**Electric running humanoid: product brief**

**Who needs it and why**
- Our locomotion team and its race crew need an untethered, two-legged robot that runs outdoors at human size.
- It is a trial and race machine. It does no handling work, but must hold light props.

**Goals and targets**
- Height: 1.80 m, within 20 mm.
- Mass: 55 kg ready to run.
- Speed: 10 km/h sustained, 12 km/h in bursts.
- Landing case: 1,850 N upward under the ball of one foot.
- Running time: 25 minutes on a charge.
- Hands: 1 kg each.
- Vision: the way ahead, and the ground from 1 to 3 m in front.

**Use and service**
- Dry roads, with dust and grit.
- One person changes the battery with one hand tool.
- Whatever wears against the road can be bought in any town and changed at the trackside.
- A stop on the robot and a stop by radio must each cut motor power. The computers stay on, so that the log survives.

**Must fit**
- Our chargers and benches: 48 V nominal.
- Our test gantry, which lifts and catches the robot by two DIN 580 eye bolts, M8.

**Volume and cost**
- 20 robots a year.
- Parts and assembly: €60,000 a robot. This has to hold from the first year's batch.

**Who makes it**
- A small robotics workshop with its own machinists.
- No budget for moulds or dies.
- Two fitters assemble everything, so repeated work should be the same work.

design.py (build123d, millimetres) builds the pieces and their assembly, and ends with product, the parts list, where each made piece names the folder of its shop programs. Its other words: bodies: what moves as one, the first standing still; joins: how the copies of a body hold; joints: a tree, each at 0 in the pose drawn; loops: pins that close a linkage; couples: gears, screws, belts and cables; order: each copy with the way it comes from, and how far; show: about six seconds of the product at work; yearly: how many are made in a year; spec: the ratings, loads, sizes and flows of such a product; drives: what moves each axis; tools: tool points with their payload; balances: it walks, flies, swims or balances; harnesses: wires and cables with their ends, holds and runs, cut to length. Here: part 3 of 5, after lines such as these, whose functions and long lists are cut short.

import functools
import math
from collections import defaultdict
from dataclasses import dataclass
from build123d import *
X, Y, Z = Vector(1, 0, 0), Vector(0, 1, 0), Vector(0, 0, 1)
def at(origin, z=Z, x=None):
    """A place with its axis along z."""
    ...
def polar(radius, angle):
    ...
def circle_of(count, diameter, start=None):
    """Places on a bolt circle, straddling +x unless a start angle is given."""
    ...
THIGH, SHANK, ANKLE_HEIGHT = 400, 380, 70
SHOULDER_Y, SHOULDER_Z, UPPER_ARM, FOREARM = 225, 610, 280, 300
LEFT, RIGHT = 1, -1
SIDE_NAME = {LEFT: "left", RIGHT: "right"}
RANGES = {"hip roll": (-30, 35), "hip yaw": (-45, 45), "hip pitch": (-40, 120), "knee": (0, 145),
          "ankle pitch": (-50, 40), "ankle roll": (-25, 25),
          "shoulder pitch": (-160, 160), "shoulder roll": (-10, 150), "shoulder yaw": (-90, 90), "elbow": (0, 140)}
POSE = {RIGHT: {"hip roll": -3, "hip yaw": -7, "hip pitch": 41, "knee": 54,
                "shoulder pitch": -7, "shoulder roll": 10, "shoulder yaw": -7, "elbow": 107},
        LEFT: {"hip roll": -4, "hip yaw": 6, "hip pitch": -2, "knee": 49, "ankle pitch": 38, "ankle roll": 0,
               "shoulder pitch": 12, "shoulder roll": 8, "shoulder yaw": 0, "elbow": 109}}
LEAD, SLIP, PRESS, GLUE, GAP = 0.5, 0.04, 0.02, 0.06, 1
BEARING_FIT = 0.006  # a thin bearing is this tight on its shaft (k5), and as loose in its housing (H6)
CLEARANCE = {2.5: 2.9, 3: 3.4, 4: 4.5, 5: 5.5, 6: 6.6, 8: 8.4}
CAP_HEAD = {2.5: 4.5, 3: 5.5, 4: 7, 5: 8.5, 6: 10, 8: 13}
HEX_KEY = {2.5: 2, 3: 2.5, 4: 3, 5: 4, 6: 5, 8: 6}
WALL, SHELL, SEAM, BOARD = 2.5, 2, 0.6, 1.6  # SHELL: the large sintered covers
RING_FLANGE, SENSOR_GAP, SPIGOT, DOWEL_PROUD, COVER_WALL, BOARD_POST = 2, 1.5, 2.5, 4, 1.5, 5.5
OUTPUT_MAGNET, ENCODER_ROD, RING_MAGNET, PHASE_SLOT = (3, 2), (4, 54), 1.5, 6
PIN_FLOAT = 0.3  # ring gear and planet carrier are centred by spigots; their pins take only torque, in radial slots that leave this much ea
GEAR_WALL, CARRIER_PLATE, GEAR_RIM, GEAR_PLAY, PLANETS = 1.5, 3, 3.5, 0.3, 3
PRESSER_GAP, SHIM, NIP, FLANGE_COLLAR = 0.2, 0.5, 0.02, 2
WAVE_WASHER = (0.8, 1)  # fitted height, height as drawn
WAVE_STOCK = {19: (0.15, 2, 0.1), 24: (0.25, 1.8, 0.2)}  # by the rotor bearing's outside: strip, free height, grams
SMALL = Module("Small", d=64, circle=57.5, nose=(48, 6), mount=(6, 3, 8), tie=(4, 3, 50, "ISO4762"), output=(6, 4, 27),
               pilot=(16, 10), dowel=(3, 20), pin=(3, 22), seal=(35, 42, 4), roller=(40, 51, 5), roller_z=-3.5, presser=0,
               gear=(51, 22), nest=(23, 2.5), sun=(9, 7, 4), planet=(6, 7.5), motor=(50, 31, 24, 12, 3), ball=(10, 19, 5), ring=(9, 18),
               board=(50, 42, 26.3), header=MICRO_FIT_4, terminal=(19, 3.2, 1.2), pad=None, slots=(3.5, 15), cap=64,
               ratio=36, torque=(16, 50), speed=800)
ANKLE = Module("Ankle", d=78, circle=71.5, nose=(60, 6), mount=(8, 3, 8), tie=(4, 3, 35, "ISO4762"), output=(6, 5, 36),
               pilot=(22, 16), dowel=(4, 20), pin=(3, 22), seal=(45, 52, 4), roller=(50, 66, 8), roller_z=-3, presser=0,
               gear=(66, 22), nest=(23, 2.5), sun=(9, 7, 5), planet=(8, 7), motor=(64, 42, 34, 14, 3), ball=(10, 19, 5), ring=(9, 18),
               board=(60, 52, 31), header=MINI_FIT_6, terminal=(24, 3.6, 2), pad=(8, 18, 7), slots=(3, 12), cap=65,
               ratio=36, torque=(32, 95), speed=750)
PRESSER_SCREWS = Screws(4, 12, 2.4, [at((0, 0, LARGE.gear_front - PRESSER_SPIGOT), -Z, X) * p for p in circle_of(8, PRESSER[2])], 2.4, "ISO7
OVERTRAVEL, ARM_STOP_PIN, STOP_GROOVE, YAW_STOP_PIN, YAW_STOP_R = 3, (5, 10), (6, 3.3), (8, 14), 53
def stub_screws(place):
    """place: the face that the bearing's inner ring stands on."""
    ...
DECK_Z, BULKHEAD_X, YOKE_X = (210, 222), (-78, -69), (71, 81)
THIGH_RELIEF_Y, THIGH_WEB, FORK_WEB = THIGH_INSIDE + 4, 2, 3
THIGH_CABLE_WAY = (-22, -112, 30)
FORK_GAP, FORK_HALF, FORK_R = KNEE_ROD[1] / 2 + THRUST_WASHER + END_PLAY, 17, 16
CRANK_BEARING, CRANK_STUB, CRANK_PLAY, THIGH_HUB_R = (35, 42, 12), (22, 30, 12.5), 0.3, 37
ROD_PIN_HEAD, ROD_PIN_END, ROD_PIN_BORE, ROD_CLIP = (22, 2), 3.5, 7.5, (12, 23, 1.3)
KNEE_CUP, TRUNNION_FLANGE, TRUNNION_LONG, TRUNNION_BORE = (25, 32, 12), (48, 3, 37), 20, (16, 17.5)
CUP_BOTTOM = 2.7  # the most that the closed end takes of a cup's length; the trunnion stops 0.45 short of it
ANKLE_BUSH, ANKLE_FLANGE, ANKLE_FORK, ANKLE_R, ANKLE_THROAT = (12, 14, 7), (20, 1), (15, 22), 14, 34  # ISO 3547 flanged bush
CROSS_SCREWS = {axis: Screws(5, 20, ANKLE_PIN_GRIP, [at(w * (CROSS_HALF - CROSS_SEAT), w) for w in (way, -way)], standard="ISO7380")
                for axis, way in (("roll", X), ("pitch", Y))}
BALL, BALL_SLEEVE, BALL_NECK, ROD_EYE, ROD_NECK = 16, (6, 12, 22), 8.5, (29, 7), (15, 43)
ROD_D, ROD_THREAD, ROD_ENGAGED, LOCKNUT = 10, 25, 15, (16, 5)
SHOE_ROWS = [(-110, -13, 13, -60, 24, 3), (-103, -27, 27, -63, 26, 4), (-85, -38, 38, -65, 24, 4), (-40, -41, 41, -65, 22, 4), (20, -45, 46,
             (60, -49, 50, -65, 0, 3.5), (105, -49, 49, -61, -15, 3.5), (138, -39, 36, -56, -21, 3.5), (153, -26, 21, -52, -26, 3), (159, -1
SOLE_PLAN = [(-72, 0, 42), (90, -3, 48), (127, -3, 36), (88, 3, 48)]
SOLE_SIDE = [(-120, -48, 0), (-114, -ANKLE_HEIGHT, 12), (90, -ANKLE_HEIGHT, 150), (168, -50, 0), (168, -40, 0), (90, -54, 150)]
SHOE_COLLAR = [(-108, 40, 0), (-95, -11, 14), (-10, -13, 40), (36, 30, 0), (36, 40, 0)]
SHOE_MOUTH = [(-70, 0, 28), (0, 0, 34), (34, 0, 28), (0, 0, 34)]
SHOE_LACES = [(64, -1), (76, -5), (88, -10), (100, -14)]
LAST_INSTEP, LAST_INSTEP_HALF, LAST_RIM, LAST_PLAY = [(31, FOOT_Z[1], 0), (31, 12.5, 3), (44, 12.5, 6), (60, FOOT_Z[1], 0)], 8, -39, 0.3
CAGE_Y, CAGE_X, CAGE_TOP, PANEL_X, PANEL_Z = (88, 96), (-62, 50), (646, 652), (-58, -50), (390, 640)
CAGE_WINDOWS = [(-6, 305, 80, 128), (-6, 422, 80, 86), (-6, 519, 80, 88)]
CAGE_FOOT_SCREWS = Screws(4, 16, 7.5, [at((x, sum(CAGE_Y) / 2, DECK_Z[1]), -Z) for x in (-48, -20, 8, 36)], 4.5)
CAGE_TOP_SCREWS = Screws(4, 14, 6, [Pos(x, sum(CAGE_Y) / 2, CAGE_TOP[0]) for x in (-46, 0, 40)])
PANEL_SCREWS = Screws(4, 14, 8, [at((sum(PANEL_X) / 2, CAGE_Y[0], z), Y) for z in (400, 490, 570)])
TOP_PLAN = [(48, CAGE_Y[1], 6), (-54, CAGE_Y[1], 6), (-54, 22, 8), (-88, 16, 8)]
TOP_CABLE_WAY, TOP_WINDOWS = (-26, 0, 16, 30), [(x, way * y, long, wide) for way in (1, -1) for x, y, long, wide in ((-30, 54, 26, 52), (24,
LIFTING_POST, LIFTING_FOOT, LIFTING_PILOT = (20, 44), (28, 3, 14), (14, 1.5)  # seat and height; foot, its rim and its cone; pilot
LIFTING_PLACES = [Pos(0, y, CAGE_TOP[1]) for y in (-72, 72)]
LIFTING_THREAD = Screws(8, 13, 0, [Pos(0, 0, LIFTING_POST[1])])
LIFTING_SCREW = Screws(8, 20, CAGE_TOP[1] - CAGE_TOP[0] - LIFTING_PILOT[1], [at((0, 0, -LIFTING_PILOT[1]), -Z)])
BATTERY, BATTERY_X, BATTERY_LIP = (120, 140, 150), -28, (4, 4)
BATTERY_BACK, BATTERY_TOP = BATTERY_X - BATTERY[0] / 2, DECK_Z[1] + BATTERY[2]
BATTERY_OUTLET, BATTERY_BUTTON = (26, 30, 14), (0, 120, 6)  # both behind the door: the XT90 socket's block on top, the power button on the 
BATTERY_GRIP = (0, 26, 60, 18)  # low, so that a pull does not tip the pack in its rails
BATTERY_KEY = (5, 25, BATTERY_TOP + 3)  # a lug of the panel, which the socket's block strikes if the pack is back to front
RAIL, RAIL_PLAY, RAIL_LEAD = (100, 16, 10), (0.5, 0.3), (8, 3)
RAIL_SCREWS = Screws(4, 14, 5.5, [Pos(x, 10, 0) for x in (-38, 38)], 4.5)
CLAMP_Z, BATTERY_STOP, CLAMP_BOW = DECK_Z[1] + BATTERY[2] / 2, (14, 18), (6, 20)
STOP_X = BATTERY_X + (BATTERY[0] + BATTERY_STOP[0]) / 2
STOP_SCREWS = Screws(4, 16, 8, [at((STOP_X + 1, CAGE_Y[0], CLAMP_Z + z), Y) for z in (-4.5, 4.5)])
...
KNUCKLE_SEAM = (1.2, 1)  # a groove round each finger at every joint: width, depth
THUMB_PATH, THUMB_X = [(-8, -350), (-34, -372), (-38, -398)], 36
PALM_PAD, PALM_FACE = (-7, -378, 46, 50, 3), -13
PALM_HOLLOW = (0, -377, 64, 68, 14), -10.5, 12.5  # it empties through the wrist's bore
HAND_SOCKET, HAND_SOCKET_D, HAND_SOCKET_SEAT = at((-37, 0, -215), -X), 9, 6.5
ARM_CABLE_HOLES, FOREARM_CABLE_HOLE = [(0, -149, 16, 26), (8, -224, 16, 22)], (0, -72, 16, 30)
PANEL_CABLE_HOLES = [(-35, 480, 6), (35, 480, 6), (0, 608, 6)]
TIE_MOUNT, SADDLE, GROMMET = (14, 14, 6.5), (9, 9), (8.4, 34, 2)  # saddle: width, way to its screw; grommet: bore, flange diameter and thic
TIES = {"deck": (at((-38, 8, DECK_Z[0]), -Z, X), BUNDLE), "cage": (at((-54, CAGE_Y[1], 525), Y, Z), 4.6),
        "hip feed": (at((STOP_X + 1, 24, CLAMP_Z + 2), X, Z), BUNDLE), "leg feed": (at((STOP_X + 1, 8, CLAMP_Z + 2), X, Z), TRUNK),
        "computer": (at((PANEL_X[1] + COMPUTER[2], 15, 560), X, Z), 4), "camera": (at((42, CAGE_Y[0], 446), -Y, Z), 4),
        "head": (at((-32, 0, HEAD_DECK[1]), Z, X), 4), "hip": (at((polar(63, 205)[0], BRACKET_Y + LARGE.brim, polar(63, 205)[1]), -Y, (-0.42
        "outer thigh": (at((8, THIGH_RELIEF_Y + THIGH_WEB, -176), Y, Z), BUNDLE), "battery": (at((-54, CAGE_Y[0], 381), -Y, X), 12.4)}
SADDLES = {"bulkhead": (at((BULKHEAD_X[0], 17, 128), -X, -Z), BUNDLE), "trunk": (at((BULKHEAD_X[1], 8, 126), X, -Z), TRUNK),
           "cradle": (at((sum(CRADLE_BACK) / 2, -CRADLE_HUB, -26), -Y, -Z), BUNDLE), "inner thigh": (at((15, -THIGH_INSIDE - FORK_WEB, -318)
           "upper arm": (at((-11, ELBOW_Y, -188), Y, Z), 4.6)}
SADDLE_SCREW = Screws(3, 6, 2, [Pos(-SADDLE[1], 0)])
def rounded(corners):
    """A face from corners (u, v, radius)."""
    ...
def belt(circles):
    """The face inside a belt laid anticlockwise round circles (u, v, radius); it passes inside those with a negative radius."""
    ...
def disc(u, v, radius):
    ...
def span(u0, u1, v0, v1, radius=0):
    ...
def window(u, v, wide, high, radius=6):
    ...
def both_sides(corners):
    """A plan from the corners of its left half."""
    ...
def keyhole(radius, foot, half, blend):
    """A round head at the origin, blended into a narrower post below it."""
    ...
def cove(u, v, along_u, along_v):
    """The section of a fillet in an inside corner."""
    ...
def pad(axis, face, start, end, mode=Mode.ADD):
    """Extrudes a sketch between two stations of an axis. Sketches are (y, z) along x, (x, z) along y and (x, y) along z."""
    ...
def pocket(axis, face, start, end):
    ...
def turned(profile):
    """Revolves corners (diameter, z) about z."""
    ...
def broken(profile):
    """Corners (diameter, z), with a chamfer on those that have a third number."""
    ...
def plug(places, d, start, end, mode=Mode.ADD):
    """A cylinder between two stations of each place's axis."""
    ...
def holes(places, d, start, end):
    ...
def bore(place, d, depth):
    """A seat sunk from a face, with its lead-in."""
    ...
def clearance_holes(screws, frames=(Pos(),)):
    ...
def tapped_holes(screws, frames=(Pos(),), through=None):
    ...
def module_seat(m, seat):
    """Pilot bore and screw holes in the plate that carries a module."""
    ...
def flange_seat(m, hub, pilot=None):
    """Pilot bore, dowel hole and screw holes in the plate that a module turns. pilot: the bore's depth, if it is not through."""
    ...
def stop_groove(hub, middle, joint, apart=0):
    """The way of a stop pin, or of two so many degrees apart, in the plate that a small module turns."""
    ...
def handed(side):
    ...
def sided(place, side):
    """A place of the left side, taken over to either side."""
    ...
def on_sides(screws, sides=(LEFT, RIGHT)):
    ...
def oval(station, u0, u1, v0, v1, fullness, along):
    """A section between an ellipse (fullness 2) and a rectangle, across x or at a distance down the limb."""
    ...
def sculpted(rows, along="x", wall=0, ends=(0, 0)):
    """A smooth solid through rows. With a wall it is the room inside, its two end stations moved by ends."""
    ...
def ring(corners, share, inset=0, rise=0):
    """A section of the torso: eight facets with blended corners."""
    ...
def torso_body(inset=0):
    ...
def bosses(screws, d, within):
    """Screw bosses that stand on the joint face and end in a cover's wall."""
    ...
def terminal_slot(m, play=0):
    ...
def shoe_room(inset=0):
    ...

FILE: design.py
# ======== Torso

def make_cage_side():
    thick = CAGE_Y[1] - CAGE_Y[0]
    with BuildPart() as plate:
        pad("y", span(*CAGE_X, DECK_Z[1], CAGE_TOP[0]), *CAGE_Y)
        for size in CAGE_WINDOWS:
            pocket("y", window(*size, 12), *CAGE_Y)
        pocket("y", disc(0, SHOULDER_Z, 22), *CAGE_Y)
        holes([SHOULDER_SEAT * place for place in circle_of(SMALL.tie[0], SMALL.circle)], 7, -SLEEVE[2] - thick, -SLEEVE[2])  # room for the module's screw heads
        clearance_holes(PANEL_SCREWS)
        clearance_holes(STOP_SCREWS)
        tapped_holes(RESISTOR_SCREWS, [sided(RESISTOR_PLACE, RIGHT)], thick)
        tapped_holes(SLEEVE_SCREWS, [SHOULDER_SEAT], thick)
        for screws in (CAGE_FOOT_SCREWS, CAGE_TOP_SCREWS, *COVER_SCREWS.values()):
            tapped_holes(screws)
    return plate.part


def make_cage_panel():
    with BuildPart() as panel:
        (low, high), (near, far, tip) = PANEL_Z, BATTERY_KEY
        pad("x", rounded([(-CAGE_Y[0], high, 0), (-CAGE_Y[0], low, 0), (near, low, 9), (near, tip, 2), (far, tip, 2), (far, low, 9),
                          (CAGE_Y[0], low, 0), (CAGE_Y[0], high, 0)]), *PANEL_X)
        pocket("x", span(-PANEL_FIELD, PANEL_FIELD, tip, high), PANEL_X[0], PANEL_X[1] - PANEL_THICK)
        for size in PANEL_WINDOWS:
            pocket("x", window(*size, 10), *PANEL_X)
        for hole in PANEL_CABLE_HOLES:
            pocket("x", disc(*hole), *PANEL_X)
        holes(COMPUTER_PLACES, FAN_BORE, -PANEL_THICK, 0)
        holes(POWER_SCREWS.places, POWER_SCREWS.d, -POWER_STANDOFF - PANEL_THICK, 0)
        clearance_holes(UNIT_SCREWS)
        tapped_holes(FAN_SCREWS, through=PANEL_THICK)
        tapped_holes(on_sides(PANEL_SCREWS))
    return panel.part


def make_cage_top():
    thick = CAGE_TOP[1] - CAGE_TOP[0]
    with BuildPart() as plate:
        pad("z", both_sides(TOP_PLAN), *CAGE_TOP)
        for size in (TOP_CABLE_WAY, *TOP_WINDOWS):
            pocket("z", window(*size), *CAGE_TOP)
        for place in LIFTING_PLACES:
            bore(place, LIFTING_PILOT[0], LIFTING_PILOT[1] + LEAD)
        clearance_holes(LIFTING_SCREW, LIFTING_PLACES)
        holes([STOP_BUTTON], BUTTON_HOLE, -thick, 0)  # IEC 60947-5-1 panel hole, 16 mm
        clearance_holes(on_sides(CAGE_TOP_SCREWS))
        clearance_holes(NECK_SCREWS)
        tapped_holes(COLLAR_SCREWS, through=thick)
    return plate.part


def lifting_post_profile():
    (d, high), (foot, rim, cone), pilot, deep = LIFTING_POST, LIFTING_FOOT, LIFTING_PILOT[0] - 0.1, LIFTING_PILOT[1]
    return broken([(0, high), (d, high, 0.3), (d, cone), (foot, rim), (foot, 0, 0.3), (pilot, 0), (pilot, -deep, 0.3), (0, -deep)])


def make_lifting_post():
    with BuildPart() as post:
        turned(lifting_post_profile())
        tapped_holes(LIFTING_THREAD)
        tapped_holes(LIFTING_SCREW)
    return post.part


def make_battery_rail():
    (long, wide, high), (lead, flare) = RAIL, RAIL_LEAD
    end = [(long / 2 - lead, 0, 0), (long / 2, flare, 0), (long / 2, wide, 0)]
    with BuildPart() as rail:
        pad("z", rounded(end + [(-x, y, r) for x, y, r in reversed(end)]), 0, high)
        pocket("x", span(0, BATTERY_LIP[0], 0, BATTERY_LIP[1] + RAIL_PLAY[1]), -long / 2, long / 2)
        clearance_holes(RAIL_SCREWS)
    return rail.part


def make_battery_stop():
    with BuildPart() as bar:
        pad("y", window(STOP_X, CLAMP_Z, *BATTERY_STOP, 0), -CAGE_Y[0], CAGE_Y[0])
        pocket("z", span(STOP_X + 1, 100, 16 - CAGE_Y[0], CAGE_Y[0] - 16, 6), DECK_Z[1], BATTERY_TOP)
        tapped_holes(on_sides(STOP_SCREWS))
    return bar.part


def make_battery_clamp():
    (thick, high), inside, side, foot = CLAMP_BOW, BATTERY_BACK - DOOR_GAP, BATTERY[1] / 2 + DOOR_GAP, CAGE_X[0]
    half = [(inside, side, 9), (foot, side, 1), (foot, CAGE_Y[1] + 3, 0), (foot - thick, CAGE_Y[1] + 3, 0), (foot - thick, side + thick, 5.5),
            (inside - thick, side + thick, 9 + thick)]
    with BuildPart() as bow:
        pad("z", both_sides(half), CLAMP_Z - high / 2, CLAMP_Z + high / 2)
        holes(COVER_SCREWS["door"].places, CLEARANCE[4], 0, thick)
    return bow.part


def torso_panel(name, outline, way):
    """The part of the torso's shell inside an outline seen from the front, with its screw bosses."""
    add(torso_body())
    add(torso_body(SHELL), mode=Mode.SUBTRACT)
    pad("x", outline, way * SEAM / 2, way * 200, Mode.INTERSECT)
    add(bosses(COVER_SCREWS[name], COVER_BOSS, torso_body(SHELL / 2)))
    clearance_holes(COVER_SCREWS[name])


def chest_seam(rise, edge):
    half = [(y, z + rise, 0) for y, z in CHEST_SEAM] + [(CHEST_SEAM[-1][0], edge, 0)]
    return rounded(half + [(-y, z, 0) for y, z, _ in reversed(half)])


def make_chest_cover():
    y, z, wide, high = CHEST_SLOT
    with BuildPart() as rim:
        pad("x", window(y, z, wide + 2 * CHEST_RIM, high + 2 * CHEST_RIM, 8 + CHEST_RIM), 80, 200)
        pad("y", rounded(CHEST_RIM_SIDE), -wide, wide, Mode.INTERSECT)
    with BuildPart() as cover:
        torso_panel("chest", chest_seam(SEAM, 700), 1)
        pocket("y", disc(0, SHOULDER_Z, SLEEVE[1] / 2 + GAP), -200, 200)
        add(rim.part)
        pocket("x", window(*CHEST_SLOT, 8), 80, 200)
    return cover.part


def make_belly_cover():
    with BuildPart() as cover:
        torso_panel("belly", chest_seam(0, 200), 1)
        pad("y", rounded(CAMERA_POD), -POD_HALF, POD_HALF)
        with Locations(BELLY_CAMERA):
            Box(CAMERA[0] + 1, CAMERA[1] + 1, 60, align=(Align.CENTER, Align.CENTER, Align.MIN), mode=Mode.SUBTRACT)
            with Locations((0, CAMERA_PORT, 0)):
                Box(12, 16, 30, mode=Mode.SUBTRACT)
        clearance_holes(BELLY_CAMERA_SCREWS)
    return cover.part


def make_back_cover():
    with BuildPart() as cover:
        torso_panel("back", span(-200, 200, DOOR_TOP + SEAM, 700), -1)
        pocket("y", disc(0, SHOULDER_Z, SLEEVE[1] / 2 + GAP), -200, 200)
        for side in SIDE_NAME:
            for size in (ARM_CABLE_NOTCH, SIDE_VENT):
                pocket("y", window(*size), side * 104, side * 200)
            pad("y", span(*TIE_TONGUE[:2], SHOULDER_Z - 5, SHOULDER_Z + 5), side * TIE_TONGUE[2], side * TIE_TONGUE[3])
        for size in BACK_VENTS:
            pocket("x", window(*size), -200, -90)
    return cover.part


def make_battery_door():
    with BuildPart() as door:
        torso_panel("door", span(-200, 200, 200, DOOR_TOP), -1)
        holes(COVER_SCREWS["door"].places, COVER_BOSS + 1, 0, CLAMP_BOW[0])
        seat = BATTERY_BACK - DOOR_GAP - CLAMP_BOW[0]
        pad("x", window(0, CLAMP_Z, 110, CLAMP_BOW[1]), seat - 2, seat)  # the clamp's bow is bonded here
        pocket("x", disc(BATTERY_BUTTON[0], DECK_Z[1] + BATTERY_BUTTON[1], FINGER_HOLE / 2), -200, BATTERY_BACK)
    return door.part

def collar_body(wall=0):
    rises = [-wall * 1.2] * (len(COLLAR_RINGS) - 1) + [bool(wall)]
    return Solid.make_loft([ring(*r, wall, rise) for r, rise in zip(COLLAR_RINGS, rises)])


def make_collar():
    wide, deep = COLLAR_SEAM
    with BuildPart() as seam:
        pad("x", span(-200, 200, COLLAR_RINGS[0][0][0][2] + 1, 800), -wide / 2, wide / 2)
        add(collar_body(deep), mode=Mode.SUBTRACT)
    with BuildPart() as collar:
        add(collar_body())
        add(seam.part, mode=Mode.SUBTRACT)
        extrude(Face(ring(*COLLAR_RINGS[0])), COLLAR_RIM, dir=-Z)
        add(collar_body(WALL), mode=Mode.SUBTRACT)
        add(bosses(COLLAR_SCREWS, COVER_BOSS, collar_body(WALL / 2)))
        plug(COLLAR_SCREWS.places, COVER_BOSS, 0, 10)
        clearance_holes(COLLAR_SCREWS)
        holes(LIFTING_PLACES, LIFTING_POST[0] + 2 * GAP, 0, 70)
        holes([STOP_BUTTON], 22, 0, 50)
        holes([STOP_BUTTON], 31, 18, 50)
    return collar.part


# ======== Neck and head

def make_neck_post():
    with BuildPart() as post:
        pad("y", rounded(NECK_PROFILE), -NECK_HALF, NECK_HALF)
        pocket("y", disc(*NECK_WINDOW[:2], NECK_WINDOW[2] / 2), -NECK_HALF, NECK_HALF)
        pocket("y", window(*NECK_SLOT), -NECK_HALF, NECK_HALF)
        tapped_holes(NECK_SCREWS)
        tapped_holes(HEAD_DECK_SCREWS)
    return post.part


def make_camera_bracket():
    back, front, half, top = HEAD_UPSTAND
    with BuildPart() as bracket:
        pad("z", both_sides(HEAD_DECK_PLAN), *HEAD_DECK)
        pad("z", span(back, front, -half, half), HEAD_DECK[1], top)
        clearance_holes(HEAD_DECK_SCREWS)
        clearance_holes(HEAD_CAMERA_SCREWS)
        tapped_holes(on_sides(HEAD_SCREWS))
    return bracket.part


def make_head_shell(side):
    with BuildPart() as recess:
        pad("y", rounded(HEAD_RECESS), 0, 100)
        add(sculpted(HEAD_ROWS, wall=HEAD_RECESS_DEEP), mode=Mode.SUBTRACT)
    with BuildPart() as shell:
        add(sculpted(HEAD_ROWS))
        add(recess.part, mode=Mode.SUBTRACT)
        add(sculpted(HEAD_ROWS, wall=WALL, ends=(WALL, -WALL)), mode=Mode.SUBTRACT)
        pad("y", span(-200, 200, 800, 1000), SEAM / 2, 100, Mode.INTERSECT)
        add(bosses(HEAD_SCREWS, 10, sculpted(HEAD_ROWS, wall=WALL / 2)))
        for corners in HEAD_WINDOWS:
            pocket("y", rounded(corners), 0, 100)
        pocket("x", window(*VISOR, 8), 90, 120)
        pocket("z", window(*HEAD_THROAT, 20), 800, 868)
        clearance_holes(HEAD_SCREWS)
        handed(side)
    return shell.part


# ======== Arms

def shoulder_sleeve_profile():
    (inside, outside, long), (flange, thick, _), (nose, floor) = SLEEVE, SLEEVE_FLANGE, SMALL.nose
    return broken([(outside, floor, 1), (outside, thick - long), (flange, thick - long), (flange, -long, LEAD), (inside, -long, LEAD),
                   (inside, 0), (nose, 0, LEAD), (nose, floor)])


def make_shoulder_sleeve():
    wide, deep = SLEEVE_NOTCH
    with BuildPart() as sleeve:
        turned(shoulder_sleeve_profile())
        clearance_holes(SMALL.mount_screws(Pos()))
        clearance_holes(SLEEVE_SCREWS)
        holes([SHOULDER_PIN], ARM_STOP_PIN[0] - PRESS, 0, SMALL.nose[1])
        pocket("z", span(0, SLEEVE_FLANGE[0], -wide / 2, wide / 2), -SLEEVE[2], deep - SLEEVE[2])
    return sleeve.part


def make_shoulder_bracket():
    front, inside = ARM_ROLL_X + SMALL.nose[1], SHOULDER_FACE + ARM_PLATE
    with BuildPart() as bracket:
        pad("y", belt([(0, 0, ARM_RING), (front, -ARM_RING, 0), (front, ARM_RING, 0)]), SHOULDER_FACE, inside)
        pad("x", belt([(0, 0, ARM_RING), (inside, ARM_RING, 0), (inside, -ARM_RING, 0)]), ARM_ROLL_X, front)
        pad("z", cove(ARM_ROLL_X, inside, -ARM_FILLET, ARM_FILLET), -ARM_RING, ARM_RING)
        flange_seat(SMALL, SHOULDER_HUB)
        stop_groove(SHOULDER_HUB, 180, "shoulder pitch")
        module_seat(SMALL, ARM_ROLL_SEAT)
        holes(ROLL_PINS, ARM_STOP_PIN[0] - PRESS, 0, SMALL.nose[1])
    return bracket.part


def make_arm_bracket():
    back, foot = ARM_ROLL_X + SMALL.face, ARM_YAW_Z - SMALL.nose[1]
    with BuildPart() as bracket:
        pad("x", keyhole(ARM_RING, foot, ARM_BRACKET_HALF, 20), back, back + ARM_PLATE)
        pad("z", keyhole(ARM_RING, -back, ARM_BRACKET_HALF, 20).rotate(Axis.Z, 90), foot, ARM_YAW_Z)
        pad("y", cove(back, ARM_YAW_Z, -ARM_FILLET, ARM_FILLET), -ARM_BRACKET_HALF, ARM_BRACKET_HALF)
        flange_seat(SMALL, ARM_ROLL_HUB)
        stop_groove(ARM_ROLL_HUB, 0, "shoulder roll", 360 / SMALL.mount[0])
        holes(YAW_PINS, ARM_STOP_PIN[0] - PRESS, 0, SMALL.nose[1])
        tapped_holes(on_sides(SHOULDER_COVER_SCREWS))
        holes([ARM_YAW_SEAT], SMALL.nose[0], 0, SMALL.nose[1])  # the module's nose carries the lead-in
        clearance_holes(SMALL.mount_screws(ARM_YAW_SEAT))
    return bracket.part


def make_shoulder_cover(side):
    (back, edge, outside), (start, end, angle) = SHOULDER_COVER, SHOULDER_CROWN
    front, foot = ARM_ROLL_X + SMALL.face + ARM_PLATE + WALL + SEAM, ARM_TOP + GAP

    def plan(inset):
        return rounded([(back + inset, 0, 0), (front - inset, 0, 0), (front - inset, outside - inset, 12 - inset), (back + inset, outside - inset, 18 - inset)])

    with BuildPart() as solid:
        pad("z", plan(0), foot, 0)
    with BuildPart() as cover:
        add(solid.part)
        pocket("z", plan(WALL), foot, 0)
        pad("y", rounded([(back, foot, 0), (front, foot, 0), (front, -30, 0), (end, -24, 6), (end, 0, 0), (start, 0, 0), (start, -40, 20), (back, -66, 0)]), edge, outside, Mode.INTERSECT)
        crown = (disc(0, 0, outside) - disc(0, 0, outside - WALL)) & rounded([(0, 0, 0), (2 * outside, 0, 0), (*polar(2 * outside, angle), 0)])
        pad("x", crown.face(), start, end)
        add(bosses(SHOULDER_COVER_SCREWS, 9, solid.part))
        clearance_holes(SHOULDER_COVER_SCREWS)
        handed(side)
    return cover.part


def make_upper_arm():
    inboard, (rib, high) = ELBOW_Y - SMALL.nose[1], ARM_RIB
    blend = (ARM_HALF + 20, 34 - UPPER_ARM, -20)
    with BuildPart() as arm:
        pad("y", belt([(ARM_HALF, ARM_TOP, 0), (-ARM_HALF, ARM_TOP, 0), (-blend[0], *blend[1:]), (0, -UPPER_ARM, ARM_RING), blend]), inboard, ELBOW_Y)
        pad("z", belt([(0, 0, ARM_RING), (-ARM_HALF, ELBOW_Y, 0), (-ARM_HALF, inboard, 0), (ARM_HALF, inboard, 0), (ARM_HALF, ELBOW_Y, 0)]), ARM_TOP - ARM_YAW_HUB[1], ARM_TOP)
        for way in (1, -1):
            pad("y", span(way * (ARM_HALF - rib), way * ARM_HALF, ARM_RIB_END, ARM_TOP - 23, 1.5), ELBOW_Y, ELBOW_Y + high)
        flange_seat(SMALL, ARM_YAW_HUB)
        stop_groove(ARM_YAW_HUB, -90, "shoulder yaw")
        holes(ELBOW_PINS, ARM_STOP_PIN[0] - PRESS, 0, SMALL.nose[1])
        module_seat(SMALL, ELBOW_SEAT)
        tapped_holes(ARM_COVER_SCREWS, through=SMALL.nose[1])
        saddle = SADDLES["upper arm"][0]
        tapped_holes(SADDLE_SCREW, [saddle, Pos(-2 * saddle.position.X, 0) * saddle], SMALL.nose[1])
    return arm.part


def make_upper_arm_cover(side):
    plugs = (ELBOW_SEAT * Pos(50, 0)).position
    with BuildPart() as cover:
        add(sculpted(ARM_COVER_ROWS, "z"))
        add(sculpted(ARM_COVER_ROWS, "z", SHELL, (-1, 1)), mode=Mode.SUBTRACT)
        pocket("y", span(-50, 50, -300, 0), -70, ELBOW_Y)
        add(bosses(ARM_COVER_SCREWS, 10, sculpted(ARM_COVER_ROWS, "z", SHELL / 2)))
        pocket("y", belt([(0, -UPPER_ARM, ARM_RING + 2), (plugs.X, plugs.Z, 14)]), -70, 70)
        for size in ARM_CABLE_HOLES:
            pocket("x", window(*size, 7), -50, -15)
        for size in ARM_VENTS:
            pocket("y", window(*size), 0, 70)
        clearance_holes(ARM_COVER_SCREWS)
        handed(side)
    return cover.part


def make_forearm_spine():
    (wide, thick), (start, end), outer = SPINE_BAR, SPINE_JOG, ELBOW_FACE - ARM_PLATE
    with BuildPart() as spine:
        pad("y", belt([(0, 0, ARM_RING), (-wide / 2 - 40, 6 - start, -40), (-wide / 2, -FOREARM, 0), (wide / 2, -FOREARM, 0), (wide / 2 + 40, 6 - start, -40)]),
            outer, thick / 2)
        pocket("y", span(-40, 40, -start, 40), ELBOW_FACE, thick / 2)
        pocket("y", span(-40, 40, -FOREARM, -end), outer, -thick / 2)
        for size in SPINE_WINDOWS:
            pocket("y", window(*size, 6.5), outer, thick)
        flange_seat(SMALL, ELBOW_HUB)
        stop_groove(ELBOW_HUB, 0, "elbow")
        tapped_holes(FOREARM_SCREWS)
        tapped_holes(WRIST_SCREW)
    return spine.part


def stay_outline(grow=0):
    x, z, outer, _ = STAY_RING
    half = STAY_WIDTH / 2 + grow
    return disc(x, z, outer + grow).fuse(*[belt([(*a, half), (*b, half)]) for a, b in zip(STAY_PATH, STAY_PATH[1:])]).clean().face()


def blunt_scoop_lip(room):
    """Cuts the wall's inner edge back, square to the scoop."""
    (x0, z0, _), (x1, z1, _) = ELBOW_SCOOP[2:4]
    out = Vector(z0 - z1, 0, x1 - x0).normalized()
    mouth = window(0, 0, 100, 2 * SCOOP_LIP, 0).moved(at(Vector(x1, 0, z1) - out * SCOOP_LAND, out, Y)) & room
    extrude(mouth.face().moved(Pos(-out * SCOOP_LAND)), 3 * SCOOP_LAND, dir=out, mode=Mode.SUBTRACT)


def make_forearm_cover(side):
    (wide, thick), room = SPINE_BAR, sculpted(FOREARM_ROWS, "z", SHELL, (-1, -WALL))
    with BuildPart() as cover:
        add(sculpted(FOREARM_ROWS, "z"))
        pad("y", stay_outline(1.5), 15, STAY_Y)
        for row in CUFF_BANDS:
            extrude(Face(oval(*row, "z")), CUFF_BAND, dir=-Z)
        add(room, mode=Mode.SUBTRACT)
        plug([HAND_SOCKET], HAND_SOCKET_D + 6, -HAND_SOCKET_SEAT, 0)
        holes([HAND_SOCKET], HAND_SOCKET_D + 0.4, -HAND_SOCKET_SEAT, 0)
        pocket("x", window(*FOREARM_CABLE_HOLE, 7), -50, -15)
        plug(FOREARM_SCREWS.places, COVER_BOSS, 0, STAY_Y - thick / 2 - 2)
        plug(STAY_SCREWS.places, 8, -12, 0)
        pocket("y", rounded(ELBOW_SCOOP), -60, 60)
        blunt_scoop_lip(room)
        pocket("y", disc(0, 0, ARM_RING + 2), -60, 60)
        pocket("y", window(0, -50, wide + 3, 102), -60, -thick / 2)
        pocket("z", window(0, 0, wide + 0.6, thick + 0.6, 0), -FOREARM, 10 - FOREARM)
        clearance_holes(FOREARM_SCREWS)
        holes(STAY_SCREWS.places, INSERT[0], -INSERT[1] - 2, 0)
        handed(side)
    return cover.part


def make_wrist_stay():
    x, z, _, inner = STAY_RING
    with BuildPart() as stay:
        pad("z", stay_outline(), 0, STAY_SHEET)
        pocket("z", disc(x, z, inner), 0, STAY_SHEET)
        holes([Pos(*spot) for spot in STAY_HOLES], CLEARANCE[3], 0, STAY_SHEET)
    return stay.part


def wrist_adapter_profile():
    (d, long), (spigot, reach) = WRIST, WRIST_SPIGOT
    return broken([(d, WRIST_KEY, LEAD), (d, -10, 1), (d - 10, -10), (d - 10, -long), (spigot, -long), (spigot, -long - reach, 1),
                   (CLEARANCE[6], -long - reach), (CLEARANCE[6], WRIST_KEY)])


def make_wrist_adapter():
    with BuildPart() as adapter:
        turned(wrist_adapter_profile())
        pocket("z", window(0, 0, 2 * WRIST[0], SPINE_BAR[1] + 0.1, 0), 0, WRIST_KEY)
        clearance_holes(WRIST_SCREW, [Pos(0, 0, FOREARM)])
        tapped_holes(HAND_SCREW, [Pos(0, 0, FOREARM)], WRIST_SPIGOT[0] / 2)
    return adapter.part


def phalanx(start, end, x, wide, radius):
    (seam, deep), along = KNUCKLE_SEAM, (Vector(0, *end) - Vector(0, *start)).normalized()
    with BuildPart() as bone:
        pad("x", belt([(*start, radius), (*end, radius - 0.6)]), x - wide / 2, x + wide / 2)
        fillet(bone.faces().filter_by(Axis.X).edges(), 4)
        groove = window(0, 0, 2 * wide, 4 * radius, 0) - window(0, 0, wide - 2 * deep, 2 * (radius - deep), 4)
        extrude(groove.face().moved(at(Vector(x, *start) + along * (radius + seam), along, X)), seam, dir=along, mode=Mode.SUBTRACT)
    return bone.part


def make_fist(side):
    wide, radius = FINGER
    with BuildPart() as fist:
        add(sculpted(PALM_ROWS, "z"))
        for finger in range(4):
            for k, (start, end) in enumerate(zip(FINGER_PATH, FINGER_PATH[1:])):
                add(phalanx(start, end, (finger - 1.5) * FINGER_PITCH, wide - 1.5 * k, radius - 0.2 * k))
        for k, (start, end) in enumerate(zip(THUMB_PATH, THUMB_PATH[1:])):
            add(phalanx(start, end, THUMB_X - 6 + 6 * k, wide + 4 - 4 * k, radius + 3 - 2 * k))
        pocket("y", window(*PALM_PAD[:2], PALM_PAD[2] + 1, PALM_PAD[3] + 1), PALM_FACE - 6, PALM_FACE)
        pocket("y", window(*PALM_HOLLOW[0]), *PALM_HOLLOW[1:])
        bore(Pos(0, 0, -PALM_TOP), WRIST_SPIGOT[0] + 0.5, WRIST_SPIGOT[1] + 1)
        clearance_holes(HAND_SCREW)
        holes(HAND_SCREW.places, CLEARANCE[4], -2, 0)
        handed(side)
    return fist.part


def make_palm_pad():
    with BuildPart() as rubber:
        pad("z", window(0, 0, *PALM_PAD[2:4]), 0, PALM_PAD[4])
    return rubber.part


# ======== Bought parts

def make_ring(inside, outside, start, end):
    with BuildPart() as part:
        turned([(inside, start), (outside, start), (outside, end), (inside, end)])
    return part.part


def make_screw(standard, d, length):
    if standard == "ISO4762":
        high, key, head = d, HEX_KEY[d], [(CAP_HEAD[d], d, d / 10), (CAP_HEAD[d], 0)]
    else:
        high, key, head = 0.55 * d, 0.62 * d, [(0.9 * d, 0.55 * d), (1.7 * d, 0.22 * d), (1.9 * d, 0.08 * d), (1.9 * d, 0)]
    with BuildPart() as screw:
        turned(broken([(0, high), *head, (d, 0), (d, -length, d / 10), (0, -length)]))
        pocket("z", hexagon(key), high * 0.45, high)
    return screw.part


def hexagon(flats):
    return rounded([(*polar(flats / math.sqrt(3), 60 * k), 0) for k in range(6)])


def make_dowel(d, length):
    with BuildPart() as pin:
        turned(broken([(0, length), (d, length, d / 10), (d, 0, d / 10), (0, 0)]))
    return pin.part


def make_inner_ring(size, share=0.32):  # a bearing is two plain rings, without its balls or rollers
    return make_ring(size[0], size[0] + share * (size[1] - size[0]), 0, size[2])


def make_outer_ring(size, share=0.32):
    return make_ring(size[0] + share * (size[1] - size[0]) + 0.1, size[1], 0, size[2])


def make_ball_race(size, outer):
    """A rotor bearing's ring; the row of balls, which keeps the sliding outer ring in place, is a rib on the inner one"""
    pitch, middle = size[0] + 0.32 * (size[1] - size[0]), size[2] / 2
    with BuildPart() as race:
        add(make_outer_ring(size) if outer else make_inner_ring(size))
        add(make_ring(size[0] + 1, pitch + 1.2 + 0.1 * outer, middle - 1, middle + 1), mode=Mode.SUBTRACT if outer else Mode.ADD)
    return race.part


def make_ankle_bush():
    (inside, outside, long), (flange, thick) = ANKLE_BUSH, ANKLE_FLANGE
    with BuildPart() as bush:
        turned([(inside, 0), (flange, 0), (flange, -thick), (outside, -thick), (outside, -long), (inside, -long)])
    return bush.part


def make_soft_pad(size):
    with BuildPart() as sheet:
        pad("z", window(0, 0, *size[:2], 1), 0, size[2])
    return sheet.part


def pin_slot(x, d):
    return window(x, 0, d + SLIP + 2 * PIN_FLOAT, d + SLIP)


def make_reducer_ring(m):
    """Both stages' ring gears, plain at their pitch circles, with the bolting flange and the seat in which the input bearing slides."""
    body, spigot, seat, lip, boss = m.gear[0] - SLIP, m.motor[0], m.ball[1] + BEARING_FIT, m.ball[1] - 2.5, m.ball[1] + 4
    floor, wall, under = m.nest_end + m.ball[2] + WAVE_WASHER[0], m.gear_back + GEAR_WALL, m.first_stage - GEAR_WALL
    nest, inside = ([(m.nest[0], under), (boss, under)], m.first_room) if m.nested else ([], boss)
    with BuildPart() as gear:
        turned([(body, m.ring_front), (body, m.split), (m.d, m.split), (m.d, m.split - RING_FLANGE), (spigot, m.split - RING_FLANGE),
                (spigot, m.gear_back), (m.nest[0], m.gear_back), *nest, (boss, m.nest_end), (seat, m.nest_end), (seat, floor),
                (lip, floor), (lip, m.first_stage), (inside, m.first_stage), (inside, wall), (m.gear_room, wall), (m.gear_room, m.ring_front)])
        clearance_holes(m.ties)
        for place in m.pins:
            pocket("z", pin_slot(place.position.X, m.pin[0]), m.split - RING_FLANGE, m.split)
    return gear.part


def make_reducer_carrier(m):
    """The hollow hub, both stages' planets, the output sun and the first stage's carrier; plain at their pitch circles and joined as one"""
    (count, thread, circle), (pin, face), spigot, hub = m.output, m.planet, m.pilot[1] - SLIP, m.roller[0] + BEARING_FIT
    planet, orbit = (m.gear_room - m.output_sun) / 2, (m.gear_room + m.output_sun) / 2 - 2 * GEAR_PLAY
    hollow, boss, rim = circle - thread - 2 * WALL, 2 * ENCODER_ROD[0], max(m.race - 1, math.ceil(orbit + pin + 2))
    top, shoulder, plate, back = m.roller_z + 5, m.shim_z + NIP, m.gear_front - CARRIER_PLATE, m.planet_front - face
    with BuildPart() as carrier:
        turned(broken([(0, m.roller_z), (spigot - 4, m.roller_z), (spigot - 4, top), (spigot, top, LEAD), (spigot, m.roller_z), (hub, m.roller_z, LEAD),
                       (hub, shoulder), (rim, shoulder), (rim, plate), (hollow, plate), (hollow, m.roller_z - 2), (boss, m.roller_z - 2), (boss, plate), (0, plate)]))
        plug(circle_of(PLANETS, orbit), pin, m.planet_front, plate)
        plug(circle_of(PLANETS, orbit), planet, back, m.planet_front)
        if m.nested:  # the hip sizes' planets are dished to a web
            for x, y, _ in (place.position for place in circle_of(PLANETS, orbit)):
                for z in (back, m.planet_front - face / 3):
                    pocket("z", (disc(x, y, planet / 2 - GEAR_RIM) - disc(x, y, pin / 2 + GEAR_RIM)).face(), z, z + face / 3)
        plug([Pos()], m.output_sun, back - GEAR_PLAY, m.planet_front)
        plug([Pos()], m.first_room - 2, back - 2, back - GEAR_PLAY)
        plug(circle_of(PLANETS, (m.first_room + m.sun[0]) / 2), (m.first_room - m.sun[0]) / 2 - 2 * GEAR_PLAY, m.first_stage + 0.5, back - 2)
        holes([Pos()], m.sun[0] + 2 * GEAR_PLAY, m.first_stage, m.sun_top + GEAR_PLAY)
        holes([Pos()], max(m.output_sun - 2 * GEAR_RIM, ENCODER_ROD[0] + 2 * GEAR_PLAY), back - 2, m.planet_front)
        holes([Pos()], ENCODER_ROD[0] - PRESS, plate, m.tail + ENCODER_ROD[1])
        holes(circle_of(count, circle), thread, m.roller_z - m.thread, m.roller_z)
        pocket("z", pin_slot(circle / 2, m.dowel[0]), m.face + DOWEL_PROUD - m.dowel[1], m.roller_z)
    return carrier.part


def make_reducer_sun(m):
    (teeth, shank, _), seat, collar, way = m.sun, m.ball[0] + BEARING_FIT, m.ball[0] + 2.5, ENCODER_ROD[0] + 0.6
    top, neck, end = m.sun_top, m.nest_end + m.ball[2], max(m.web - 12, m.wall)
    with BuildPart() as sun:
        turned(broken([(teeth, top), (teeth, neck), (seat, neck, 0.3), (seat, m.nest_end), (collar, m.nest_end), (collar, m.web),
                       (shank, m.web), (shank, end, 0.3), (way, end), (way, top)]))
    return sun.part


def make_stator(m):
    outside, inside, turns = m.motor[0], m.motor[1] + 0.5, m.motor[4] - 0.8
    with BuildPart() as stator:
        turned([(outside, m.stack_front), (outside, m.stack_back), (inside, m.stack_back), (inside, m.stack_front)])
        turned([(outside - 4, m.stack_front + turns), (outside - 4, m.stack_back - turns), (inside + 1, m.stack_back - turns), (inside + 1, m.stack_front + turns)])
        if inside > 2 * m.terminal[0]:  # connection tab, from the winding to the terminal block
            pad("z", span(-inside / 2 - 3, 3 - m.terminal[0], -12, 12), m.stack_back - turns, m.stack_back - turns + 1.2)
        # The terminal block clocks the stator and shuts its slot; its tinned copper pins are soldered once the drive board is screwed down.
        pad("z", terminal_slot(m, 0.2), m.board_z + SENSOR_GAP, m.stack_back - turns)
        plug(m.terminals, m.terminal[2], m.board_z - BOARD - 2, m.board_z + SENSOR_GAP)
    return stator.part


def make_rotor_magnets(m):
    return make_ring(m.motor[2], m.motor[1] - 0.5, m.stack_back, m.stack_front)


def make_encoder_ring(m):
    return make_ring(*m.ring, 0, RING_MAGNET)


def make_wave_washer(m):
    strip, high = WAVE_STOCK[m.ball[1]][0], WAVE_WASHER[1]
    rims = [Edge.make_spline([Vector(*polar(d / 2, 15 * k), (high - strip) / 2 * (1 + polar(1, 45 * k)[0])) for k in range(24)],
                             periodic=True, parameters=list(range(25))) for d in (m.ball[1] - 3.6, m.ball[1] - 0.4)]
    with BuildPart() as washer:
        add(Solid.extrude(Face.make_surface_from_curves(*rims), Z * strip))
    return washer.part


def make_lip_seal(m):
    inside, outside, wide = m.seal
    with BuildPart() as seal:
        turned([(outside, 0), (outside, wide), (inside + 1, wide), (inside, 1), (inside + 1.5, 0.5), (inside + 3, wide - 1.2), (outside - 2.4, wide - 1.2), (outside - 2.4, 0)])
    return seal.part


def make_rod_clip():
    groove, outside, thick = ROD_CLIP
    with BuildPart() as clip:
        turned([(groove, 0), (outside, 0), (outside, thick), (groove, thick)])
        pocket("z", span(0, outside, -0.42 * groove, 0.42 * groove), 0, thick)
    return clip.part


def make_rod_end():
    """The ball's centre is the origin, its bore along y, the thread toward -z."""
    with BuildPart() as eye:
        pad("y", disc(0, 0, ROD_EYE[0] / 2), -ROD_EYE[1] / 2, ROD_EYE[1] / 2)
        turned([(0, -12), (6.5, -12), (ROD_NECK[0], -20), (ROD_NECK[0], -ROD_NECK[1]), (ROD_D, -ROD_NECK[1]), (ROD_D, -22), (0, -22)])
        Sphere(BALL / 2 + 0.03, rotation=(90, 0, 0), mode=Mode.SUBTRACT)
    return eye.part


def make_rod_ball():
    inside, outside, long = BALL_SLEEVE  # the ball and its two spacers as one
    with BuildPart() as ball:
        Sphere(BALL / 2)
        turned([(0, long / 2), (outside, long / 2), (BALL_NECK, BALL / 2), (BALL_NECK, -BALL / 2), (outside, -long / 2), (0, -long / 2)])
        Cylinder(inside / 2, long, mode=Mode.SUBTRACT)
    return ball.part


def make_locknut():
    with BuildPart() as nut:
        pad("z", hexagon(LOCKNUT[0]), 0, LOCKNUT[1])
        holes([Pos()], ROD_D, 0, LOCKNUT[1])
    return nut.part


def make_standoff():
    with BuildPart() as post:
        pad("z", hexagon(5.5), -POWER_STANDOFF, 0)
        plug([Pos()], 3, -POWER_STANDOFF - 6, -POWER_STANDOFF)
        holes([Pos()], 3, -6, 0)
    return post.part


def make_tie_mount(screwed=False):
    long, wide, high = TIE_MOUNT
    with BuildPart() as mount:
        pad("z", span(-SADDLE[1] - 4, 5, -SADDLE[0] / 2, SADDLE[0] / 2, 2) if screwed else window(0, 0, long, wide, 2), 0, 2)
        pad("y", span(-4.5, 4.5, 2, high), -2.5, 2.5)
        pocket("y", span(-2.5, 2.5, 2, high - 1.5), -2.5, 2.5)
        if screwed:
            clearance_holes(SADDLE_SCREW)
    return mount.part


def make_needle_cup():
    inside, outside, long = KNEE_CUP
    with BuildPart() as cup:
        turned(broken([(inside, 0), (outside, 0), (outside, -long, 0.8), (0, -long), (0, CUP_BOTTOM - long), (inside, CUP_BOTTOM - long)]))
    return cup.part


def make_crank_inner_ring():
    (_, inside, long), outside = CRANK_STUB, CRANK_BEARING[0]
    with BuildPart() as race:
        turned(broken([(inside, 0, 0.3), (outside, 0, 0.3), (outside, long, LEAD), (inside, long, 0.3)]))
    return race.part


def make_grommet():
    (inside, flange, lip), waist = GROMMET, THIGH_CABLE_WAY[2]
    with BuildPart() as grommet:
        turned([(inside, -lip), (waist - 1, -lip), (waist + 2, 0), (waist, 0), (waist, THIGH_WEB), (flange, THIGH_WEB),
                (flange - 2, THIGH_WEB + lip), (inside, THIGH_WEB + lip)])
    return grommet.part


def make_hand_socket():
    with BuildPart() as body:
        turned(broken([(0, 18), (14, 18, 2), (14, 0), (HAND_SOCKET_D, 0), (HAND_SOCKET_D, -16), (0, -16)]))
    return body.part


def make_shoe(side):
    with BuildPart() as sole:
        pad("z", belt(SOLE_PLAN), -ANKLE_HEIGHT, 0)
        pad("y", rounded(SOLE_SIDE), -60, 60, Mode.INTERSECT)
    with BuildPart() as shoe:
        add(sculpted(SHOE_ROWS))
        add(sole.part)
        plug([at((x, 0, z), Y) for x, z in SHOE_LACES], 5, -19, 19)
        add(shoe_room(), mode=Mode.SUBTRACT)
        pocket("z", belt(SHOE_MOUTH), LAST_RIM, 50)
        pocket("y", rounded(SHOE_COLLAR), -60, 60)
        handed(side)
    return shoe.part


def make_battery():
    long, wide, high = BATTERY
    with BuildPart() as pack:
        pad("z", window(0, 0, long, wide, 8), 0, high)
        pad("z", window(0, 0, long - 16, wide + 2 * BATTERY_LIP[0], 2), 0, BATTERY_LIP[1])
        pocket("x", window(*BATTERY_GRIP), -long / 2, 12 - long / 2)
        pad("z", span(-long / 2, BATTERY_OUTLET[0] - long / 2, -BATTERY_OUTLET[1], 0, 2), high, high + BATTERY_OUTLET[2])
        pad("x", disc(*BATTERY_BUTTON), -long / 2 - 4, -long / 2)
    return pack.part


def make_cased_unit(size, fixings, fins=0):
    with BuildPart() as unit:
        pad("z", window(0, 0, *size[:2], 4), 0, size[2])
        holes([Pos(x, y) for x, y in fixings], 3, 0, UNIT_THREAD)
        for k in range(fins):
            pocket("y", window((k - (fins - 1) / 2) * 7, 0, 4, 24, 0), -size[1] / 2, size[1] / 2)
    return unit.part


def make_brake_resistor():
    with BuildPart() as resistor:
        for long, wide, high in (BRAKE_RESISTOR, RESISTOR_TABS):
            pad("z", window(0, 0, long, wide, 2), 0, high)
        clearance_holes(RESISTOR_SCREWS)
    return resistor.part

def make_camera():
    with BuildPart() as camera:
        pad("z", window(0, 0, *CAMERA[:2], 11), 0, CAMERA[2])
        holes([Pos(x, y) for x, y in CAMERA_HOLES], 3, 0, UNIT_THREAD)
        holes([Pos(0, y) for y in (-32, -17, 11, 32)], 9, CAMERA[2] - 1, CAMERA[2])
    return camera.part


def make_fan():
    with BuildPart() as fan:
        pad("z", window(0, 0, *FAN[:2], 4), 0, FAN[2])
        holes([Pos()], FAN_BORE, 0, FAN[2])
        plug([Pos()], 22, 0, FAN[2])
        with PolarLocations(17, 7):
            Box(14, 8, 1, rotation=(40, 0, 0), align=(Align.CENTER, Align.MIN, Align.MIN))
        holes([Pos(x, y) for x, y in FAN_HOLES], CLEARANCE[3], 0, FAN[2])
    return fan.part


def make_stop_button():
    with BuildPart() as button:
        turned(broken([(0, 36), (28, 36, 3), (28, 26), (14, 26), (14, 20), (20, 20), (20, 0), (16, 0), (16, -14), (15, -14), (15, -28), (0, -28)]))
    return button.part


# ======== Layout: every copy's place and body, the joints, and the order of assembly

PLACES, BODIES, FASTENERS = defaultdict(list), defaultdict(list, torso=[]), {}
JOINS, JOINTS, LOOPS, COUPLES, DRIVES, TOOLS, FITTED, LINKS = [], [], [], [], [], [], {}, {}
HOLDS = {LEFT: {}, RIGHT: {}}


def numbers(vector):
    return [round(v, 4) for v in vector]


class Link:
    """A body and its frame. Points and ways are given for the left side."""

    def __init__(self, body, frame, side=LEFT):
        self.body, self.frame, self.side = body, frame, side
        LINKS.setdefault(body, self)

    def point(self, *spot):
        x, y, z = Vector(*spot)
        return numbers((self.frame * Pos(x, self.side * y, z)).position)

    def way(self, *way):
        return numbers((Vector(self.point(Vector(*way) * 1000)) - self.frame.position).normalized())

    def place(self, place):
        return self.frame * sided(place, self.side)

    def put(self, piece, place=Pos(), turned_over=None):
        """A copy on this body. A piece that both sides share is turned over about that axis on the right."""
        turn = Location((0, 0, 0), turned_over, 180) if turned_over and self.side == RIGHT else Pos()
        PLACES[piece].append(self.place(place) * turn)
        BODIES[self.body].append(f"{piece}-{len(PLACES[piece])}")
        return BODIES[self.body][-1]

    def step(self, copies, way, travel=60):
        return {"put": copies if isinstance(copies, list) else [copies], "from": self.way(way), "travel": travel}

    def screw(self, screws, frames=(Pos(),)):
        """Puts a set of screws, and gives a step for each way they come from."""
        piece = f"{'Cap' if screws.standard == 'ISO4762' else 'Button'} screw M{screws.d}x{screws.length}"
        FASTENERS[piece] = (screws.standard, screws.d, screws.length)
        ways = defaultdict(list)
        for place in (f * p for f in frames for p in screws.places):
            ways[tuple(numbers(Plane(place).z_dir))].append(self.put(piece, place * Pos(0, 0, screws.grip)))
        return [self.step(copies, way, screws.length + screws.sunk + 2) for way, copies in ways.items()]

    def tie(self, name, on=None):
        """Bonds a tie mount to a copy of this link, or screws a saddle to it: the steps."""
        place, bundle = TIES[name] if on else SADDLES[name]
        mount, plane = self.put("Tie mount" if on else "Tie saddle", place), Plane(place)
        JOINS.extend([[mount, on, "glue"]] if on else [])
        HOLDS[self.side][name] = {"tie": mount, "at": self.point(plane.origin + plane.z_dir * (TIE_MOUNT[2] + bundle / 2)), "along": self.way(plane.x_dir)}
        return [self.step(mount, plane.z_dir, 12), *([] if on else self.screw(SADDLE_SCREW, [place]))]

    def fix(self, piece, places, on, join, way, travel=45):
        """Presses or bonds copies to a copy of this link: the step."""
        fixed = [self.put(piece, place) for place in places]
        JOINS.extend([copy, on, join] for copy in fixed)
        return self.step(fixed, way, travel)

    def grommet(self, name, on, way):
        place = at((THIGH_CABLE_WAY[0], way * THIGH_RELIEF_Y, THIGH_CABLE_WAY[1]), Y * way)
        copy = self.put("Grommet", place)
        JOINS.append([copy, on, "snap"])
        HOLDS[self.side][name] = {"by": copy, "at": self.point(place.position + Y * way * THIGH_WEB / 2), "along": self.way(Y)}
        return self.step(copy, Y * way, 15)

    def hinge(self, name, body, origin, axis, angle=None):
        """The next link, on a hinge of this one."""
        angle = POSE[self.side][name] if angle is None else angle
        pivot = self.place(Pos(origin))
        turn = Vector(self.side * axis.X, axis.Y, self.side * axis.Z)
        link = Link(f"{SIDE_NAME[self.side]} {body}", pivot * Location((0, 0, 0), turn, angle), self.side)
        JOINTS.append({"name": f"{SIDE_NAME[self.side]} {name}", "type": "hinge", "on": self.body, "moves": link.body,
                       "at": self.point(origin), "axis": self.way(axis * self.side)})
        if name in RANGES:
            JOINTS[-1]["range"] = [round(end - angle, 1) for end in RANGES[name]]
        link.joint = JOINTS[-1]
        return link


def group(name, steps, link, way, travel=60):
    return [{"group": name, "steps": steps}, link.step("@" + name, way, travel)]


def bearing(name, housing, shaft, place):
    """Both rings of a bearing; housing and shaft are each a link and the copy that the ring is pressed to, or None where it slides."""
    rings = [Link(link.body, place).put(f"{name} {which} ring") for (link, _), which in ((housing, "outer"), (shaft, "inner"))]
    JOINS.extend([ring_, seat, "press"] for ring_, (_, seat) in zip(rings, (housing, shaft)) if seat)
    return rings


def module(m, carrier, seat, driven, hub, axis=None, spare=0, **drive):
    """Builds a joint module aside and screws it into its seat. It turns the link driven, which moves that axis.
    spare: the side of the socket that is capped, at the end of a chain."""
    name, size = driven.joint["name"], m.name
    case = Link(carrier.body, carrier.place(seat))
    out = Link(driven.body, driven.place(hub) * Pos(0, 0, -m.face))
    rotor = Link(f"{name} rotor", case.frame)
    front, ring_gear, housing, stator, cover, shroud = (case.put(f"{size} {p}") for p in
                                                        ("front housing", "reducer ring", "motor housing", "stator", "rear cover", "port shroud"))
    flange, planets = out.put(f"{size} output flange"), out.put(f"{size} reducer carrier")
    shaft, magnets, sun = (rotor.put(f"{size} {p}") for p in ("rotor shaft", "rotor magnets", "reducer sun"))
    family = "Small" if m.ball == SMALL.ball else "Leg"
    seal = case.put(f"{size} lip seal", Pos(0, 0, m.nose[1] - m.seal[2]))
    board = case.put(f"{size} drive board", m.board_place)
    dowel = out.put(f"{size if family == 'Small' else family} flange dowel", Pos(m.output[2] / 2, 0, m.face + DOWEL_PROUD - m.dowel[1]))
    pins = [case.put(f"{size} ring pin", place) for place in m.pins]
    pads = [case.put("Ankle thermal pad" if m is ANKLE else "Thermal pad", at(((PHASE_SLOT + m.pad[0] + GAP) / 2 - m.terminal[0], 0, m.floor), -Z, X))] if m.pad else []
    rod, washer = out.put("Encoder rod", Pos(0, 0, m.tail)), case.put(f"{family} wave washer", Pos(0, 0, m.nest_end + m.ball[2]))
    output_magnet, rotor_magnet = out.put("Output encoder magnet", Pos(0, 0, m.tail)), rotor.put(f"{family} encoder ring", Pos(0, 0, m.tail))
    shim = out.put(f"{size} bearing shim", Pos(0, 0, m.shim_z))
    roller = bearing(f"{size} roller bearing", (case, front), (out, planets), case.frame * Pos(0, 0, m.gear_front))
    fore = bearing(f"{family} rotor bearing", (case, None), (rotor, sun), case.frame * Pos(0, 0, m.nest_end))
    aft = bearing(f"{family} rotor bearing", (case, None), (rotor, shaft), case.frame * Pos(0, 0, m.wall - m.ball[2]))
    JOINS.append([seal, front, "press"])  # its rubber rim and lip are drawn as fitted, not oversize as sold
    JOINS.append([rod, planets, "glue"])  # retaining compound backs up its light press fit
    JOINS.extend([[dowel, flange, "press"], [sun, shaft, "press"], [rod, planets, "press"], [stator, housing, "glue"],
                  [magnets, shaft, "glue"], [output_magnet, rod, "glue"], [rotor_magnet, shaft, "glue"], [shroud, cover, "glue"], [board, stator, "solder"],
                  *([pin, front, "press"] for pin in pins), *([copy, housing, "glue"] for copy in pads)])
    JOINTS.append({"name": rotor.body, "type": "hinge", "on": case.body, "moves": rotor.body, "at": case.point(0, 0, m.stack_front), "axis": driven.joint["axis"]})
    COUPLES.append({"follows": rotor.body, "drive": name, "ratio": m.ratio, "between": [sun, planets], "unit": True})
    DRIVES.append({"joint": axis or name, "by": [stator, magnets], "rated": m.torque[0], "peak": m.torque[1], "speed": m.speed, "brake": False, **drive})
    FITTED[name] = {"size": m, "case": case, "board": board, "cover": cover, "shroud": shroud}
    # The rotor set is pressed together on the bench, where sun and shaft can be backed up; it then slides into the reducer.
    rotor_set = [case.step(shaft, Z), case.step(sun, Z), case.step(fore, Z), case.step(aft, -Z), case.step(magnets, Z)]
    presser = [case.step(case.put("Bearing presser"), -Z), *case.screw(PRESSER_SCREWS)] if m.presser else []
    # The output flange backs up the roller bearing's inner ring while the reducer's hub is pressed in.
    steps = [case.step(front, Z), case.step(seal, Z), case.step(flange, -Z), case.step(pins, -Z), case.step(roller, -Z), *presser,
             *group(f"{name} reducer", [case.step([planets, ring_gear], Z), case.step(shim, Z), case.step(rod, -Z)], case, -Z),
             case.step(dowel, Z), case.step(washer, -Z), *group(f"{name} rotor set", rotor_set, case, -Z),
             *group(f"{name} motor", [case.step(housing, Z), case.step(stator, Z)], case, -Z),
             case.step([rotor_magnet, output_magnet, *pads], -Z), case.step(board, -Z), *case.screw(m.board_screws),
             *group(f"{name} lid", [case.step(cover, Z), case.step(shroud, X)], case, -Z), *case.screw(m.ties)]
    if spare:
        steps.append(case.fix("Socket cap", [at((m.board[2], spare * m.sockets[1], m.board_z - BOARD - m.header.high / 2), X, Y)], shroud, "glue", X))
    return [*group(f"{name} module", steps, case, -Z, 80 if m is SMALL else 20), *carrier.screw(m.mount_screws(seat))]


def stub(shaft_link, housing_link, housing, place):
    """A stub shaft and its bearing: the bearing's rings, and the steps that fit the shaft."""
    shaft = shaft_link.put("Stub shaft", place)
    rings = bearing("Stub bearing", (housing_link, housing), (shaft_link, shaft), shaft_link.place(place))
    return rings, [shaft_link.step(shaft, Plane(place).z_dir, 20), *shaft_link.screw(stub_screws(place))]


def rod_pin(link, fork, place):
    pin, clip = link.put("Knee rod pin", place), link.put("Knee pin clip", place * Pos(0, 0, -FORK_HALF - ROD_CLIP[2]) * Rot(0, 0, 180))
    JOINS.append([clip, pin, "snap"])
    return [link.step(pin, Plane(place).z_dir, 40), link.step(clip, Plane(place).x_dir, 30)]


def ankle_pins(cross, link, fork, axis):
    """Two bushes in a fork and two pins in the cross: the bushes' steps, and the pins'."""
    seats, pins = [], []
    for place in CROSS_SCREWS[axis].places:
        pin, way = cross.put("Ankle pin", place), Plane(place).z_dir
        bush = Link(link.body, cross.frame, cross.side).put("Ankle bush", at(way * ANKLE_FORK[1], way))
        JOINS.append([bush, fork, "press"])
        seats.append(cross.step(bush, way, 12))
        pins.append(cross.step(pin, way, 18))
    return seats, pins + cross.screw(CROSS_SCREWS[axis])
